**Background**

Builders of power supplies, motor drives and battery chargers need a single-phase bridge rectifier module. It turns 380 V, 50 Hz mains into direct current inside a closed control cabinet. It bolts to an earthed heat sink and is wired with ring lugs. A failed module is replaced whole.

**Goals**

- Deliver 25 A mean continuously with the base at up to 90 °C and no junction above 150 °C.
- Survive repeated reverse peaks of 1,000 V, and a 330 A half wave of 10 ms before an external fuse clears.
- Isolate all terminals from the base at 2,000 V AC for one minute.
- Keep the plus terminal in the same place on every module.

**Constraints**

- Heat sink: two M5 bolts 45 mm apart, with 10 mm washers, tightened to 5 Nm. The base is flat within 0.1 mm.
- Four terminals take M4 ring lugs with 4.3 mm holes, up to 2 mm thick. Installers' drivers are set to 1.5 Nm.
- Footprint at most 65 x 50 mm; height at most 35 mm with lugs fitted; mass at most 140 g.
- Terminal to earthed metal: 5.5 mm through air and 6.3 mm over surfaces. Along sealed insulation: 3.15 mm.
- Storage down to -25 °C.
- Volume: 30,000 a year. This is a mid-priced component bought against close rivals, so cost matters.
- The maker is a power-electronics assembler with ovens, dispensing, electrical test and a small machine shop. Regional suppliers offer semiconductors, plating, extrusions, turned and pressed parts, circuit boards, mouldings, castings, technical ceramics and fasteners.

---

**What the load asks**

1. **Size for 30 A and 78 W.** A mean output of 25 A into a resistive load draws 25 / 0.9 = 28 A RMS. I round up to 30 A. Two diodes conduct at a time, each dropping about 1.3 V, so the loss is 30 x 2 x 1.3 = 78 W, or 19.5 W per diode. With the base at 90 °C the silicon may rise 60 K, which allows 60 / 78 = 0.77 K/W. I buy 5 x 5 mm glass-passivated chips for 1,200 V.

**Room between two bolts**

2. **Let the walls go round the bolts.** A straight-sided body between the 10 mm washers could be only 45 - 10 = 35 mm wide. After walls and insulation distances, each conductor would be about 10 mm wide, and two chips side by side would fill it to its edges. A 45 mm square body with a flute of 5 mm radius round each bolt keeps the corners usable. The ears bring the length to 55 mm.

3. **Make the body one metal cup.** A plastic frame glued to a metal plate has a seam at the base that liquid filling can leak through, and terminal torque would have to cross it. A cup has no such seam, and its flutes stop the filling from turning. Die-cast aluminium A380 suits 30,000 a year. The cup is about 11 cm³, so zinc would add some 44 g and break the mass limit.

**Heat out, voltage in**

4. **Put thick copper on alumina.** A 0.63 mm alumina plate insulates four copper pads, one in each quarter. Thin copper foil bonded to the ceramic is the alternative. If heat spreads at 45 degrees, 0.3 mm of copper widens a 5 mm chip's heat path to 5.6 mm, while 1.5 mm widens it to 8 mm, or 7.35 mm towards the pad's near edge. The alumina's drop is then 19.5 x 0.00063 / (24 x 0.000059) = 8.7 K, against about 16 K for foil. A 1.5 mm copper spreader backs the plate, so that copper on both faces keeps it flat.

5. **Glue the spreader to the cup.** Solder does not wet bare cast aluminium, and a stiff joint would fight the difference in expansion. Elastic adhesive of 2 W/mK, held 0.1 mm thick by glass beads, covers about 1,170 mm². It costs 78 x 0.0001 / (2 x 0.00117) = 3.3 K.

6. **Shape the pads by creepage.** Pads lie 3.7 mm apart and 3.49 mm from the straight walls. The seat's play, the soldering jig and the casting may each put them off by 0.1 mm each way, which leaves 3.49 - 3 x 0.1 = 3.19 mm. The rib inside the front wall and the flutes, where errors both ways add up, lie further off and keep as much. With 3.3 mm all round, the play alone would bring the rib to 3.16 mm and leave 0.01 mm for errors. The links' feet end flush with the pads. Pads 2 and 4 are the same blank turned over.

7. **Mount every chip cathode down.** Two chips sit on the plus pad and one on each AC pad. Four identical copper jumpers, 3.4 x 0.9 mm, arch from each anode to the next pad.

**Terminals that take a screwdriver but spare the ceramic**

8. **Hold the posts in hard resin.** The solder under a post's 5.6 mm shoulder would see 16 x 1,500 / (π x 5.6³) = 44 MPa at 1.5 Nm, more than high-lead solder should carry. A knurl passes the torque to epoxy instead. The force is 1,500 / 3.97 = 378 N over about 86 mm² of barrel, or 4.4 MPa.

9. **Put a spring under each post.** The posts follow the aluminium cup, while the pads follow the alumina. At 19.4 mm from the centre, a 70 K rise moves them apart by 19.4 x 16e-6 x 70 = 0.022 mm. A U-shaped copper link, 8 x 0.9 mm, is meant to give by that much; its stress, also across the stiff 8 mm width, must be worked out before release. A post soldered straight to its pad would load the joint.

10. **Use two fillings.** Epoxy alone would grip the chips and links. Gel alone could not hold the posts. Silicone gel therefore fills the cup to 11.7 mm above the base, just over the links, and epoxy lies on it up to 16.8 mm.

11. **Give the gel air.** About 8.2 ml of gel swells by some 0.6 ml when 85 K warmer. A bell under the lid dips 0.8 mm into the gel and traps 295 mm² x 5.9 mm = 1.7 ml of air. The pressure rises by about 1 bar, which puts roughly 0.2 MPa on the epoxy's bond to the wall.

**Distance over the lid**

12. **Raise a collar round each post.** On a flat lid, the surface from bore to case is about 4.0 + 1.5 = 5.5 mm, short of 6.3. Collars 3 mm high make it about 8 mm. The posts stand 1.9 mm above them, so no plastic is clamped. A skirt bonded in the epoxy closes the path beneath the lid.

13. **Key everything to one rib.** The rib enters a notch in the alumina and in the lid's skirt, which fixes the plus terminal's place.

**Making it at 30,000 a year**

- Cup: die-cast with 1.2 degrees of draft outside and 2.5 inside. The base and the spreader's seat are milled flat and the bolt holes drilled. The seat is centred on the cast inner walls, which must stand within 0.1 mm of their place.
- Lid: PBT-GF30 V0, moulded with a straight pull. The gate's stub stays within an edge notch.
- Pads and spreader: blanked from copper strip and tumbled, so that no burr bears on the ceramic.
- Jumpers and links: pierced, stamped and bent, with inside radii of one thickness.
- Alumina: punched as green tape and fired, then metallised only under the copper.
- Posts: turned from 5/16 inch brass bar, with silver over nickel.
- Bought: chips, M4 x 10 pan screws, flat washers and split washers.

**Putting it together**

1. Stack spreader, alumina, pads, chips, jumpers, links and posts in a jig that places the pads within 0.1 mm, and solder them in one pass.
2. Glue this bridge into the cup's seat.
3. Pour, degas and cure the gel.
4. Set the lid on, with its bell in the gel.
5. Meter epoxy through the lid's port while air leaves by the collars. Let it set, then post-cure.
6. Test the module electrically, then fit washers, split washers and screws loosely.

**Check against the brief**

- Current and temperature: to be tested. The hottest chips are estimated at 26 K above the base, so 116 °C, with a resistive load. A capacitor's current peaks add loss, still to be worked out.
- Reverse peaks: met, by chips rated at 1,200 V against 1,000 V; the gel under a jumper takes 1,000 / 0.5 = 2 kV/mm, of about 15.
- Surge: to be tested on the chips, against a rating of 370 A. The jumpers warm by less than 1 K.
- Isolation at 2,000 V: to be tested on every module.
- Plus terminal's place: met, by the rib: it stands out 1.2 mm, and a reversed plate has 0.6 mm of room.
- Heat sink bolts: met, with 5.3 mm holes 45 mm apart and flutes 10.2 mm across at the washers. 5 Nm gives about 5 kN on some 44 mm² of ear, or 113 MPa, below the alloy's yield of about 160.
- Base flatness: to be tested after milling.
- Lugs: met. With a 2 mm lug the screw enters 6 mm; with none it enters 8 mm of an 8.5 mm thread.
- Terminal torque: to be tested on the knurl in epoxy.
- Size: met, at 55 x 45 mm and 31.1 mm high with 2 mm lugs, within 65 x 50 x 35 mm.
- Mass: met, rated at 125 g; the sizes give about 112 g, against 140 g.
- Distances in air: met, with 6.4 mm clearance below a flat lug, against 5.5, and about 8 mm creepage, against 6.3.
- Sealed creepage: met by the sizes along the alumina, with 3.19 mm left after the seat's play and 0.1 mm each for the soldering jig and the casting. That both keep within 0.1 mm is to be tested on first modules. Straight through the fillings, links 2 and 4 come to 2.95 mm from the flutes and the posts to 2.68 mm from the walls. If the buyer, still to be asked, wants 3.15 mm there too, they must move in.
- Storage at -25 °C: to be tested.
- Cost: not costed; suppliers' quotes are needed first.

**Trade-offs I accept**

- The two chips on the plus pad run hottest.
- A 25 A fuse will not carry the full load without pause. A steady 30 A needs a fast 35 A fuse that lets through less than 500 A²s.
- A jumper passes its chip's edge at only about 0.5 mm, inside gel.
- The terminals are open, so the module relies on its cabinet.

design.py (build123d, millimetres) builds the pieces and their assembly, and ends with product, the parts list, where each made piece names the folder of its shop programs. Its other words: bodies: what moves as one, the first standing still; joins: how the copies of a body hold; joints: a tree, each at 0 in the pose drawn; springs: their two ends; order: each copy with the way it comes from, and how far; show: about six seconds of the product at work; stands: false if it is held, hung or bolted down; mounted: what a wall, door or bench holds; comes_out: pulls right out; in_place: wound, tied or threaded where it sits; yearly: how many are made in a year; spec: the ratings, loads, sizes and flows of such a product; tools: tool points with their payload.

FILE: design.py
"""Single-phase bridge rectifier module, 30 A, 1200 V, in a potted die-cast case."""
from math import radians, tan

from build123d import *


# Case
BODY = 45  # across the base
CORNER_R = 8
RIM_Z, RIM_R = 17.6, 0.3
WALL = 1.5  # at the rim
FLOOR = 3.5
DRAFT = 1.2
CORE_DRAFT = 2.5
CAST_R = 0.8
CORE_R = 1.5  # where a flute meets the wall inside
EAR_D, EAR_T, EAR_EDGE_R = 10, 4.5, 0.5
BOLT_PITCH, BOLT_HOLE, BOLT_CHAMFER = 45, 5.3, 0.2  # M5 clearance, ISO 273 fine
KEY = 1.2  # a rib inside the front wall lets bridge and lid in only one way round
SEAT_INSET, SEAT_DEPTH, SEAT_PLAY = 4.35, 0.6, 0.1  # milled in the floor for the heat spreader
SEAT_Z = FLOOR - SEAT_DEPTH
RIM_INSET = RIM_Z * tan(radians(DRAFT))
MOUTH_INSET = RIM_INSET + WALL

# Lid
LID_T, LID_EDGE_R, LID_ROOT_R, LID_DRAFT = 1.5, 0.7, 0.4, 1
COLLAR_D, COLLAR_BORE, COLLAR_H = 10.4, 8.8, 3
NOTCH_W, NOTCH_DEPTH, NIB_D = 3.2, 0.8, 1.4
PORT_X, PORT_D = -9.5, 1.1
SKIRT_T, SKIRT_H, SKIRT_PLAY = 1.1, 3.2, 0.4
BELL_L, BELL_W, BELL_H = 28, 15, 6.7
LID_HALF = BODY / 2 - RIM_INSET

# Substrate: equal copper on both faces of the alumina, so that it stays flat
COPPER_T, BOND_T = 1.5, 0.1
PLATE_T, PLATE_INSET = 0.63, 3
PAD_GAP, PAD_R = 3.7, 1  # creepage under the gel is 3.15 or more, pad to pad and pad to case
PAD_REACH, PAD_WAIST, PAD_SHOULDER, PAD_CORNER_R = 16.6, 11.6, 4.7, 2.85
PAD_RIB_R = 3.2  # rounder where a pad passes the case's rib
SPREADER_Z = SEAT_Z + BOND_T
PLATE_Z = SPREADER_Z + COPPER_T
PAD_Z = PLATE_Z + PLATE_T
PAD_TOP = PAD_Z + COPPER_T
PAD_CORNERS = [
    (PAD_GAP / 2, PAD_GAP / 2, PAD_R),
    (PAD_WAIST, PAD_GAP / 2, PAD_R),
    (PAD_WAIST, PAD_SHOULDER, PAD_R),
    (PAD_REACH, PAD_SHOULDER + PAD_REACH - PAD_WAIST, PAD_R),
    (PAD_REACH, PAD_REACH, PAD_CORNER_R),
    (PAD_GAP / 2, PAD_REACH, PAD_RIB_R),
]

# Chips, jumpers and links
CHIP, CHIP_T, ANODE, ANODE_T = 5, 0.4, 4, 0.1  # with their solder
CHIP_OFFSET, CHIP_ROW_X, CHIP_ROW_Y = 5.2, 8, 12.5
JUMPER_W, JUMPER_T, JUMPER_H, JUMPER_CORNER_R = 3.4, 0.9, 3, 0.6
JUMPER_HEEL, JUMPER_CREST, JUMPER_TOE = -7.6, (-0.4, 1.8), 6.9  # from the middle of the pads' gap
JUMPER_HOLE, JUMPER_HOLE_X = 1, -5.7  # takes the jig's pin, so that the jumper can't lie reversed
LINK_W, LINK_T, LINK_H = 8, 0.9, 4.6
LINK_BACK, LINK_EDGE, LINK_HOLE = 5.4, 2.85, 3.2  # about the post's axis
LINK_ASIDE = LINK_W / 2 - LINK_EDGE
LINK_TOP = PAD_TOP + LINK_H

# Fills
GEL_Z, EPOXY_Z = 11.7, 16.8

# Posts
POST_PITCH, POST_TOP, POST_CHAMFER = 27.5, 24, 0.2
POST_D = 5 / 16 * IN  # the bar as drawn
THREAD, THREAD_PITCH, TAP_DRILL = 4, 0.7, 3.3  # M4, ISO 261, for DIN 46234 ring lugs
THREAD_DEPTH, DRILL_DEPTH, DRILL_ANGLE = 8.5, 11.7, 118
GROOVE_AT, GROOVE_W, GROOVE_D = 9, 1.1, 7
NECK_D, NECK_L, SPIGOT_D, SPIGOT_L = 5.6, 1, 3, 1.1
TAP_DEPTH = THREAD_DEPTH + 3 * THREAD_PITCH  # the full thread and the tap's lead
POST_L = POST_TOP - LINK_TOP
DRILL_POINT = TAP_DRILL / 2 / tan(radians(DRILL_ANGLE / 2))

# Screws (ISO 7045 M4x10, recess H2), washers (ISO 7089) and split washers (DIN 7980, at their least bore)
SCREW_L, SCREW_CHAMFER = 10, 0.45
HEAD_D, HEAD_H, HEAD_SIDE, HEAD_CROWN_R, HEAD_EDGE_R = 8, 3.1, 2.1, 8.5, 0.7
RECESS_D, RECESS_W, RECESS_DEPTH = 4.6, 1, 2.4
WASHER_D, WASHER_BORE, WASHER_T = 9, 4.3, 0.8
SPLIT_D, SPLIT_BORE, SPLIT_T, SPLIT_FREE, SPLIT_ARC = 6.5, 4.1, 1.2, 2.4, 350
WASHER_TOP = POST_TOP + WASHER_T

# Terminals: 1 plus, 2 AC, 3 minus, 4 AC
POSTS = [(x * POST_PITCH / 2, y * POST_PITCH / 2) for x, y in ((1, 1), (-1, 1), (-1, -1), (1, -1))]
SCREW_LIFTS = [3, 3.8, SPLIT_FREE, SPLIT_FREE]  # heads above the flat washers, not yet tightened
SPLIT_TURNS = [-10, 60, 200, 200]  # where each washer's split points

ON_BASE = (Align.CENTER, Align.CENTER, Align.MIN)
HANGING = (Align.CENTER, Align.CENTER, Align.MAX)


def sides(builder):
    return builder.faces().filter_by(Plane.XY, reverse=True)


def outline(inset, z, blend=CORE_R, keyed=False):
    """The fluted square of the case, set in from the base's edge, at a height."""
    with BuildSketch(Plane.XY.offset(z)) as plan:
        RectangleRounded(BODY - 2 * inset, BODY - 2 * inset, CORNER_R - inset)
        with GridLocations(BOLT_PITCH, 0, 2, 1):
            Circle(EAR_D / 2 + inset, mode=Mode.SUBTRACT)
        if keyed:
            with Locations((0, -BODY / 2)):
                Circle(KEY + inset, mode=Mode.SUBTRACT)
        fillet([corner for corner in plan.vertices() if min(abs(corner.X), abs(corner.Y)) < EAR_D], blend)
    return plan.sketch


def seat_outline(inset, z):
    """The same with all its corners round enough for an end mill."""
    return outline(inset, z, CORNER_R - inset)


def cavity():
    """The room inside the case, as cast."""
    with BuildPart() as room:
        extrude(outline(MOUTH_INSET, FLOOR, keyed=True), RIM_Z - FLOOR)
        draft(sides(room), Plane.XY.offset(RIM_Z), -CORE_DRAFT)
        fillet(room.edges().group_by(Axis.Z)[0], CAST_R)
    return room.part


def case_shell():
    """The cup with its two ears, before the seat and the bolt holes."""
    with BuildPart() as ears:
        with BuildSketch() as plan:
            SlotCenterToCenter(BOLT_PITCH, EAR_D)
            Rectangle(BODY, BODY - 2 * CORNER_R)
            fillet([corner for corner in plan.vertices() if CAST_R < abs(corner.Y) < EAR_D], CAST_R)
        extrude(amount=EAR_T)
        draft(sides(ears), Plane.XY, DRAFT)
        fillet(ears.edges().group_by(Axis.Z)[-1], EAR_EDGE_R)
    with BuildPart() as case:
        extrude(outline(0, 0, CAST_R + RIM_INSET), RIM_Z)
        draft(sides(case), Plane.XY, DRAFT)
        fillet(case.edges().group_by(Axis.Z)[-1], RIM_R)
        add(ears.part)
        fillet(case.faces().sort_by(Axis.Z)[0].edges(), CAST_R)
        add(cavity(), mode=Mode.SUBTRACT)
    return case.part


def make_case():
    with BuildPart() as case:
        add(case_shell())
        extrude(seat_outline(SEAT_INSET, SEAT_Z), SEAT_DEPTH + CAST_R, mode=Mode.SUBTRACT)
        with Locations((0, 0, EAR_T)), GridLocations(BOLT_PITCH, 0, 2, 1):
            CounterSinkHole(BOLT_HOLE / 2, BOLT_HOLE / 2 + BOLT_CHAMFER, counter_sink_angle=90)
    return case.part


def lid_bores():
    """The four post holes and the port for the epoxy."""
    with BuildPart() as bores:
        with BuildSketch():
            with Locations(*POSTS):
                Circle(COLLAR_BORE / 2)
        extrude(amount=LID_T + COLLAR_H, taper=LID_DRAFT)
        with Locations((PORT_X, 0)):
            Cylinder(PORT_D / 2, LID_T, align=ON_BASE)
    return bores.part


def make_lid():
    with BuildPart() as skirt:  # roots the lid in the epoxy
        extrude(outline(MOUTH_INSET + SKIRT_PLAY, 0, keyed=True), -SKIRT_H)
        extrude(outline(MOUTH_INSET + SKIRT_PLAY + SKIRT_T, 0, CAST_R, keyed=True), -SKIRT_H, mode=Mode.SUBTRACT)
        draft(sides(skirt), Plane.XY, -CORE_DRAFT)
    with BuildPart() as bell:  # dips in the gel and keeps the epoxy out, so that the gel has air to swell into
        with BuildSketch():
            SlotOverall(BELL_L, BELL_W, rotation=90)
            SlotOverall(BELL_L - 2 * SKIRT_T, BELL_W - 2 * SKIRT_T, rotation=90, mode=Mode.SUBTRACT)
        extrude(amount=-BELL_H)
        draft(sides(bell), Plane.XY, -LID_DRAFT)
    with BuildPart() as lid:
        extrude(outline(RIM_INSET, 0, CAST_R), LID_T)
        draft(sides(lid), Plane.XY, LID_DRAFT)
        fillet(lid.edges().group_by(Axis.Z)[-1], LID_EDGE_R)
        with BuildSketch(Plane.XY.offset(LID_T)):
            with Locations(*POSTS):
                Circle(COLLAR_D / 2)
        extrude(amount=COLLAR_H, taper=LID_DRAFT)
        add([skirt.part, bell.part])
        levels = lid.faces().filter_by(Plane.XY).group_by(Axis.Z)  # bell's edge, skirt's edge, underside, top, collars
        under, top = levels[2].sort_by_distance((0, 0, 0))[:2], levels[3][0]
        fillet(under.edges() + top.inner_wires().edges(), LID_ROOT_R)
        with Locations((0, -LID_HALF)):
            Box(NOTCH_W, 2 * NOTCH_DEPTH, LID_T, align=ON_BASE, mode=Mode.SUBTRACT)
        with BuildSketch(Plane.XZ.offset(LID_HALF)):  # the nib in the notch is the gate's stub
            Circle(NIB_D / 2)
            split(bisect_by=Plane.ZX)
        extrude(amount=-NOTCH_DEPTH)
        add(lid_bores(), mode=Mode.SUBTRACT)
    return lid.part


def make_spreader():
    """Backs the alumina, lifts its edge off the floor and shares the heat over the whole seat."""
    with BuildPart() as spreader:
        extrude(seat_outline(SEAT_INSET + SEAT_PLAY, 0), COPPER_T)
    return spreader.part


def make_plate():
    with BuildPart() as plate:
        extrude(outline(PLATE_INSET, 0, keyed=True), PLATE_T)
    return plate.part


def make_pad():
    with BuildPart() as pad:
        with BuildSketch() as plan:
            Polygon(*[(x, y) for x, y, _ in PAD_CORNERS], align=None)
            for x, y, radius in PAD_CORNERS:
                fillet(plan.vertices().sort_by_distance((x, y, 0))[0], radius)
        extrude(amount=COPPER_T / 2, both=True)
    return pad.part


def make_chip():
    """Cathode below; the anode stands up inside the glassed rim."""
    with BuildPart() as chip:
        Box(CHIP, CHIP, CHIP_T - ANODE_T, align=ON_BASE)
        Box(ANODE, ANODE, CHIP_T, align=ON_BASE)
    return chip.part


def bent_strip(corners, thickness, width):
    """A strip along a middle line in x and z, with inside radii of one thickness."""
    with BuildPart() as strip:
        with BuildLine(Plane.XZ) as middle:
            FilletPolyline(*corners, radius=1.5 * thickness)
        with BuildSketch(Plane.YZ.offset(corners[0][0])):
            with Locations((0, corners[0][1])):
                Rectangle(width, thickness)
        sweep(path=middle.line)
    return strip.part


def jumper_line():
    """From a pad over the gap and down to a chip's anode, on ramps of 45 degrees."""
    foot, crest, toe = JUMPER_T / 2, JUMPER_H - JUMPER_T / 2, CHIP_T + JUMPER_T / 2
    up, down = JUMPER_CREST
    return [(JUMPER_HEEL, foot), (up - (crest - foot), foot), (up, crest),
            (down, crest), (down + (crest - toe), toe), (JUMPER_TOE, toe)]


def make_jumper():
    with BuildPart() as jumper:
        add(bent_strip(jumper_line(), JUMPER_T, JUMPER_W))
        upright = jumper.edges().filter_by(Axis.Z).group_by(Axis.X)
        fillet(upright[0] + upright[-1], JUMPER_CORNER_R)
        with Locations((JUMPER_HOLE_X, 0)):
            Hole(JUMPER_HOLE / 2)
    return jumper.part


def link_line():
    """From the post's seat round the U to the foot."""
    half = LINK_T / 2
    return [(LINK_EDGE, LINK_H - half), (half - LINK_BACK, LINK_H - half), (half - LINK_BACK, half), (LINK_EDGE, half)]


def make_link():
    """The expansion bend under a post; it lies to one side of the post, away from the wall."""
    with BuildPart() as link:
        with Locations((0, -LINK_ASIDE)):
            add(bent_strip(link_line(), LINK_T, LINK_W))
        fillet(link.edges().filter_by(Axis.Z).group_by(Axis.X)[-1], LINK_EDGE)
        with Locations((0, 0, LINK_H)):
            Hole(LINK_HOLE / 2, LINK_T)
    return link.part


def post_outside():
    # A knurl on both sides of the groove passes the screw's torque to the epoxy
    # The lathe rolls that knurl; it is drawn plain
    with BuildPart() as post:
        Cylinder(POST_D / 2, POST_L - NECK_L, align=HANGING)
        chamfer(post.edges().sort_by(Axis.Z)[-1], POST_CHAMFER)
        with BuildSketch(Plane.XY.offset(-GROOVE_AT)):
            Circle(POST_D / 2)
            Circle(GROOVE_D / 2, mode=Mode.SUBTRACT)
        extrude(amount=-GROOVE_W, mode=Mode.SUBTRACT)
        Cylinder(NECK_D / 2, POST_L, align=HANGING)
        Cylinder(SPIGOT_D / 2, POST_L + SPIGOT_L, align=HANGING)
    return post.part


def make_post():
    with BuildPart() as post:
        add(post_outside())
        CounterSinkHole(THREAD / 2, THREAD / 2 + POST_CHAMFER, TAP_DEPTH, 90)
        Hole(TAP_DRILL / 2, DRILL_DEPTH)
        with Locations((0, 0, -DRILL_DEPTH)):
            Cone(0, TAP_DRILL / 2, DRILL_POINT, align=HANGING, mode=Mode.SUBTRACT)
    return post.part


def make_screw():
    with BuildPart() as screw:
        with BuildSketch(Plane.XZ) as section:
            with BuildLine():
                Polyline((0, HEAD_H), (0, -SCREW_L), (THREAD / 2 - SCREW_CHAMFER, -SCREW_L),
                         (THREAD / 2, SCREW_CHAMFER - SCREW_L), (THREAD / 2, 0), (HEAD_D / 2, 0), (HEAD_D / 2, HEAD_SIDE))
                RadiusArc((0, HEAD_H), (HEAD_D / 2, HEAD_SIDE), HEAD_CROWN_R)
            make_face()
            fillet(section.vertices().group_by(Axis.X)[-1], HEAD_EDGE_R)
        revolve(axis=Axis.Z)
        for plane in (Plane.XZ, Plane.YZ):
            with BuildSketch(plane):
                Polygon((-RECESS_W / 2, HEAD_H - RECESS_DEPTH), (RECESS_W / 2, HEAD_H - RECESS_DEPTH),
                        (RECESS_D / 2, HEAD_H), (-RECESS_D / 2, HEAD_H), align=None)
            extrude(amount=RECESS_W / 2, both=True, mode=Mode.SUBTRACT)
        with Locations((0, 0, HEAD_H)):
            Cone(RECESS_W / 3, RECESS_D / 3.5, RECESS_DEPTH, align=HANGING, mode=Mode.SUBTRACT)
    return screw.part


def make_washer():
    with BuildPart() as washer:
        Cylinder(WASHER_D / 2, WASHER_T, align=ON_BASE)
        Hole(WASHER_BORE / 2)
    return washer.part


def make_split_washer():
    """One left-hand turn at its free height; the screw presses it flat."""
    rise, radius = SPLIT_FREE - SPLIT_T, (SPLIT_D + SPLIT_BORE) / 4
    with BuildPart() as washer:
        with BuildLine() as turn:
            Helix(rise * 360 / SPLIT_ARC, rise, radius, center=(0, 0, SPLIT_T / 2), lefthand=True)
        with BuildSketch(Plane.XZ):
            with Locations((radius, SPLIT_T / 2)):
                Rectangle((SPLIT_D - SPLIT_BORE) / 2, SPLIT_T)
        sweep(path=turn.line, is_frenet=True)
    return washer.part


# Pads 2 and 4 lie turned over
PAD_PLACES = [Location((0, 0, PAD_Z + COPPER_T / 2), turn) for turn in ((0, 0, 0), (0, 180, 0), (0, 0, 180), (180, 0, 0))]
LINK_PLACES = [Location((x, y, PAD_TOP), 90 * n) for n, (x, y) in enumerate(POSTS)]
POST_PLACES = [Location((x, y, POST_TOP)) for x, y in POSTS]
# Each diode: the pad at its anode (by the jumper), and the pad under its cathode
DIODES = [(2, 1), (4, 1), (3, 2), (3, 4)]
JUMPER_PLACES = [Location((0, CHIP_ROW_Y, PAD_TOP), 0), Location((CHIP_ROW_X, 0, PAD_TOP), 90),
                 Location((-CHIP_ROW_X, 0, PAD_TOP), 90), Location((0, -CHIP_ROW_Y, PAD_TOP), 0)]
CHIP_PLACES = [place * Location((CHIP_OFFSET, 0, 0)) for place in JUMPER_PLACES]


def fill(bottom, top):
    """The room between two levels that the posts and the lid leave in the case."""
    with BuildPart() as layer:
        add(cavity())
        with Locations((0, 0, bottom)):
            Box(BODY, BODY, top - bottom, align=ON_BASE, mode=Mode.INTERSECT)
        for piece, places in ((post_outside(), POST_PLACES), (make_lid(), [(0, 0, RIM_Z)])):
            with Locations(*places):
                add(piece, mode=Mode.SUBTRACT)
    return layer.part


def make_coating():
    """One layer of soft gel over the alumina's edge, the chips, the jumpers and the links."""
    with BuildPart() as gel:
        add(fill(FLOOR, GEL_Z))
        for piece, places in ((make_spreader(), [(0, 0, SPREADER_Z)]), (make_plate(), [(0, 0, PLATE_Z)]),
                              (make_pad(), PAD_PLACES), (make_chip(), CHIP_PLACES),
                              (make_jumper(), JUMPER_PLACES), (make_link(), LINK_PLACES)):
            with Locations(*places):
                add(piece, mode=Mode.SUBTRACT)
        with Locations(*[(x, y, LINK_TOP) for x, y in POSTS]):  # solder fills the play round each spigot
            Cylinder(LINK_HOLE / 2, LINK_T, align=HANGING, mode=Mode.SUBTRACT)
    return gel.part


def make_epoxy():
    """The hard layer on the gel, round the lid's bell: it seals the case and holds the posts and the lid."""
    with BuildPart() as epoxy:
        add(fill(GEL_Z, EPOXY_Z))
        with BuildSketch():
            SlotOverall(BELL_L - SKIRT_T, BELL_W - SKIRT_T, rotation=90)
        extrude(amount=RIM_Z, mode=Mode.SUBTRACT)
    return epoxy.part


if __name__ == "__main__":
    pad, chip, jumper, link, post = make_pad(), make_chip(), make_jumper(), make_link(), make_post()
    washer, split_washer, screw = make_washer(), make_split_washer(), make_screw()
    assembly = Compound(children=[
        Location((0, 0, 0)) * make_case(),  # Case-1
        Location((0, 0, SPREADER_Z)) * make_spreader(),  # Heat spreader-1
        Location((0, 0, PLATE_Z)) * make_plate(),  # Insulating plate-1
        *[place * pad for place in PAD_PLACES],  # Conductor pad
        *[place * chip for place in CHIP_PLACES],  # Diode chip
        *[place * jumper for place in JUMPER_PLACES],  # Jumper
        *[place * link for place in LINK_PLACES],  # Terminal link
        *[place * post for place in POST_PLACES],  # Terminal post
        Location((0, 0, 0)) * make_coating(),  # Chip coating-1
        Location((0, 0, 0)) * make_epoxy(),  # Epoxy potting-1
        Location((0, 0, RIM_Z)) * make_lid(),  # Lid-1
        *[place * washer for place in POST_PLACES],  # Washer
        *[Location((x, y, WASHER_TOP), turn) * split_washer for (x, y), turn in zip(POSTS, SPLIT_TURNS)],  # Spring washer
        *[Location((x, y, WASHER_TOP + lift)) * screw for (x, y), lift in zip(POSTS, SCREW_LIFTS)],  # Terminal screw
    ])

FOUR = (1, 2, 3, 4)
DEGREES_A_MM = 360 / THREAD_PITCH
LUG_ROOM = 3  # how far the screws back off for a cable lug
TIGHT, OPEN, OUT = [{f"screw {n}": (to - lift) * DEGREES_A_MM for n, lift in zip(FOUR, SCREW_LIFTS)}
                    for to in (SPLIT_T, SPLIT_FREE + LUG_ROOM, SCREW_L - WASHER_T)]
FROM_ABOVE = {"from": [0, 0, 1], "travel": 30}


def all_four(piece):
    return [f"{piece}-{n}" for n in FOUR]


product = {
    "name": "Single-phase bridge rectifier module, 30 A, 1200 V",
    "yearly": 30000,
    "pieces": {
        "Case": {"folder": "case", "material": "aluminium A380", "finish": "#8b8a88 matt cast aluminium"},
        "Lid": {"folder": "lid", "material": "PBT-GF30 V0", "finish": "#f5f2e2 plastic"},
        "Heat spreader": {"folder": "heat_spreader", "material": "copper ETP", "finish": "copper"},
        "Insulating plate": {"folder": "insulating_plate", "material": "ceramic Al2O3", "finish": "white ceramic"},
        "Conductor pad": {"folder": "conductor_pad", "material": "copper ETP", "finish": "copper"},
        "Jumper": {"folder": "jumper", "material": "copper ETP", "finish": "copper"},
        "Terminal link": {"folder": "terminal_link", "material": "copper ETP", "finish": "copper"},
        "Terminal post": {"folder": "terminal_post", "material": "brass C360", "finish": "#e0cb98 silver", "threads": [
            {"male": False, "d": THREAD, "pitch": THREAD_PITCH, "from": [0, 0, 0], "to": [0, 0, -THREAD_DEPTH]}]},
        "Chip coating": {"folder": "chip_coating", "material": "silicone gel", "finish": "clear"},
        "Epoxy potting": {"folder": "epoxy_potting", "material": "cast epoxy", "finish": "#c8963c plastic"},
        "Diode chip": {"bought": "glass-passivated rectifier diode chip 1200 V 25 A, 19.5 W, 5 x 5",
                       "material": "crystal silicon", "finish": "dark grey", "grams": 0.03},
        "Washer": {"bought": "ISO7089 M4", "finish": "zinc steel"},
        "Spring washer": {"bought": "spring lock washer M4, DIN 7980, square section",
                          "material": "spring steel", "finish": "zinc steel", "grams": 0.188},
        "Terminal screw": {"bought": "ISO7045 M4x10 8.8", "finish": "zinc steel"},
    },
    "bodies": {"module": ["Case-1"], **{f"screw {n}": [f"Terminal screw-{n}"] for n in FOUR}},
    "joins": [
        # Elastic thermal adhesive of 2 W/mK, whose glass beads keep it BOND_T thick
        ["Heat spreader-1", "Case-1", "glue"],
        # High-lead solder, melted in one pass; the alumina is metallised under the copper only
        ["Insulating plate-1", "Heat spreader-1", "solder"],
        *[[f"Conductor pad-{n}", "Insulating plate-1", "solder"] for n in FOUR],
        *[[f"Diode chip-{n}", f"Conductor pad-{cathode}", "solder"] for n, (_, cathode) in zip(FOUR, DIODES)],
        *[[f"Jumper-{n}", f"Diode chip-{n}", "solder"] for n in FOUR],
        *[[f"Jumper-{n}", f"Conductor pad-{anode}", "solder"] for n, (anode, _) in zip(FOUR, DIODES)],
        *[[f"Terminal link-{n}", f"Conductor pad-{n}", "solder"] for n in FOUR],
        *[[f"Terminal post-{n}", f"Terminal link-{n}", "solder"] for n in FOUR],
        # Epoxy and gel bond as they cure, with no glue of their own
        *[[f"Terminal post-{n}", "Epoxy potting-1", "glue"] for n in FOUR],
        ["Chip coating-1", "Insulating plate-1", "glue"],
        ["Epoxy potting-1", "Case-1", "glue"],
        ["Lid-1", "Epoxy potting-1", "glue"],
    ],
    # Each screw runs from its split washer pressed flat, with no lug under it, to out of its thread
    "joints": [{"name": name, "type": "screw", "on": "module", "moves": name, "at": [x, y, POST_TOP], "axis": [0, 0, 1],
                "pitch": THREAD_PITCH, "range": [TIGHT[name], OUT[name]], "comes_out": True}
               for name, (x, y) in zip(TIGHT, POSTS)],
    "springs": [{"copy": f"Spring washer-{n}", "from": ["module", [x, y, WASHER_TOP]],
                 "to": [f"screw {n}", [x, y, WASHER_TOP + lift]]} for n, (x, y), lift in zip(FOUR, POSTS, SCREW_LIFTS)],
    "order": [
        {"put": ["Case-1"]},
        {"group": "bridge", "steps": [  # soldered in a jig that places all from the spreader's edge and the plate's notch
            {"put": ["Heat spreader-1"]},
            {"put": ["Insulating plate-1"], **FROM_ABOVE},
            *[{"put": all_four(piece), **FROM_ABOVE}
              for piece in ("Conductor pad", "Diode chip", "Jumper", "Terminal link", "Terminal post")],
        ]},
        {"put": ["@bridge"], **FROM_ABOVE},
        {"put": ["Chip coating-1"], "in_place": "poured"},
        {"put": ["Lid-1"], **FROM_ABOVE},  # its bell beds in the cured gel
        {"put": ["Epoxy potting-1"], "in_place": "poured"},  # metered through the lid's port; air leaves by the collars
        *[{"put": all_four(piece), **FROM_ABOVE} for piece in ("Washer", "Spring washer", "Terminal screw")],
    ],
    "show": [{"move": OPEN, "seconds": 2}, {"move": TIGHT, "seconds": 4}],
    "stands": False,
    "mounted": ["Case-1"],  # the installer's two M5 bolts hold it to the heat sink and earth it
    "spec": {
        "size": [BOLT_PITCH + EAR_D, BODY, None], "grams": 125,
        # Volts in, amps out; ka is the 10 ms surge. Open terminals: it needs a cabinet and a fast fuse outside
        "volts": 380, "amps": 30, "hz": 50, "ka": 0.37, "watts_lost": 78, "ip": 0,
        "cooling": "conduction to a heat sink of 0.5 K/W",
        "loads": [{"joint": name, "newton_metres": 1.5} for name in TIGHT],
        "mates": [["Case-1", f"holes {BOLT_PITCH}"], *[[copy, "M4"] for copy in all_four("Terminal post")]],
        "swap": {"pull": [0, 0, 1], "grip": "Case-1", "release": "screws", "live": False, "tools": True},
    },
}
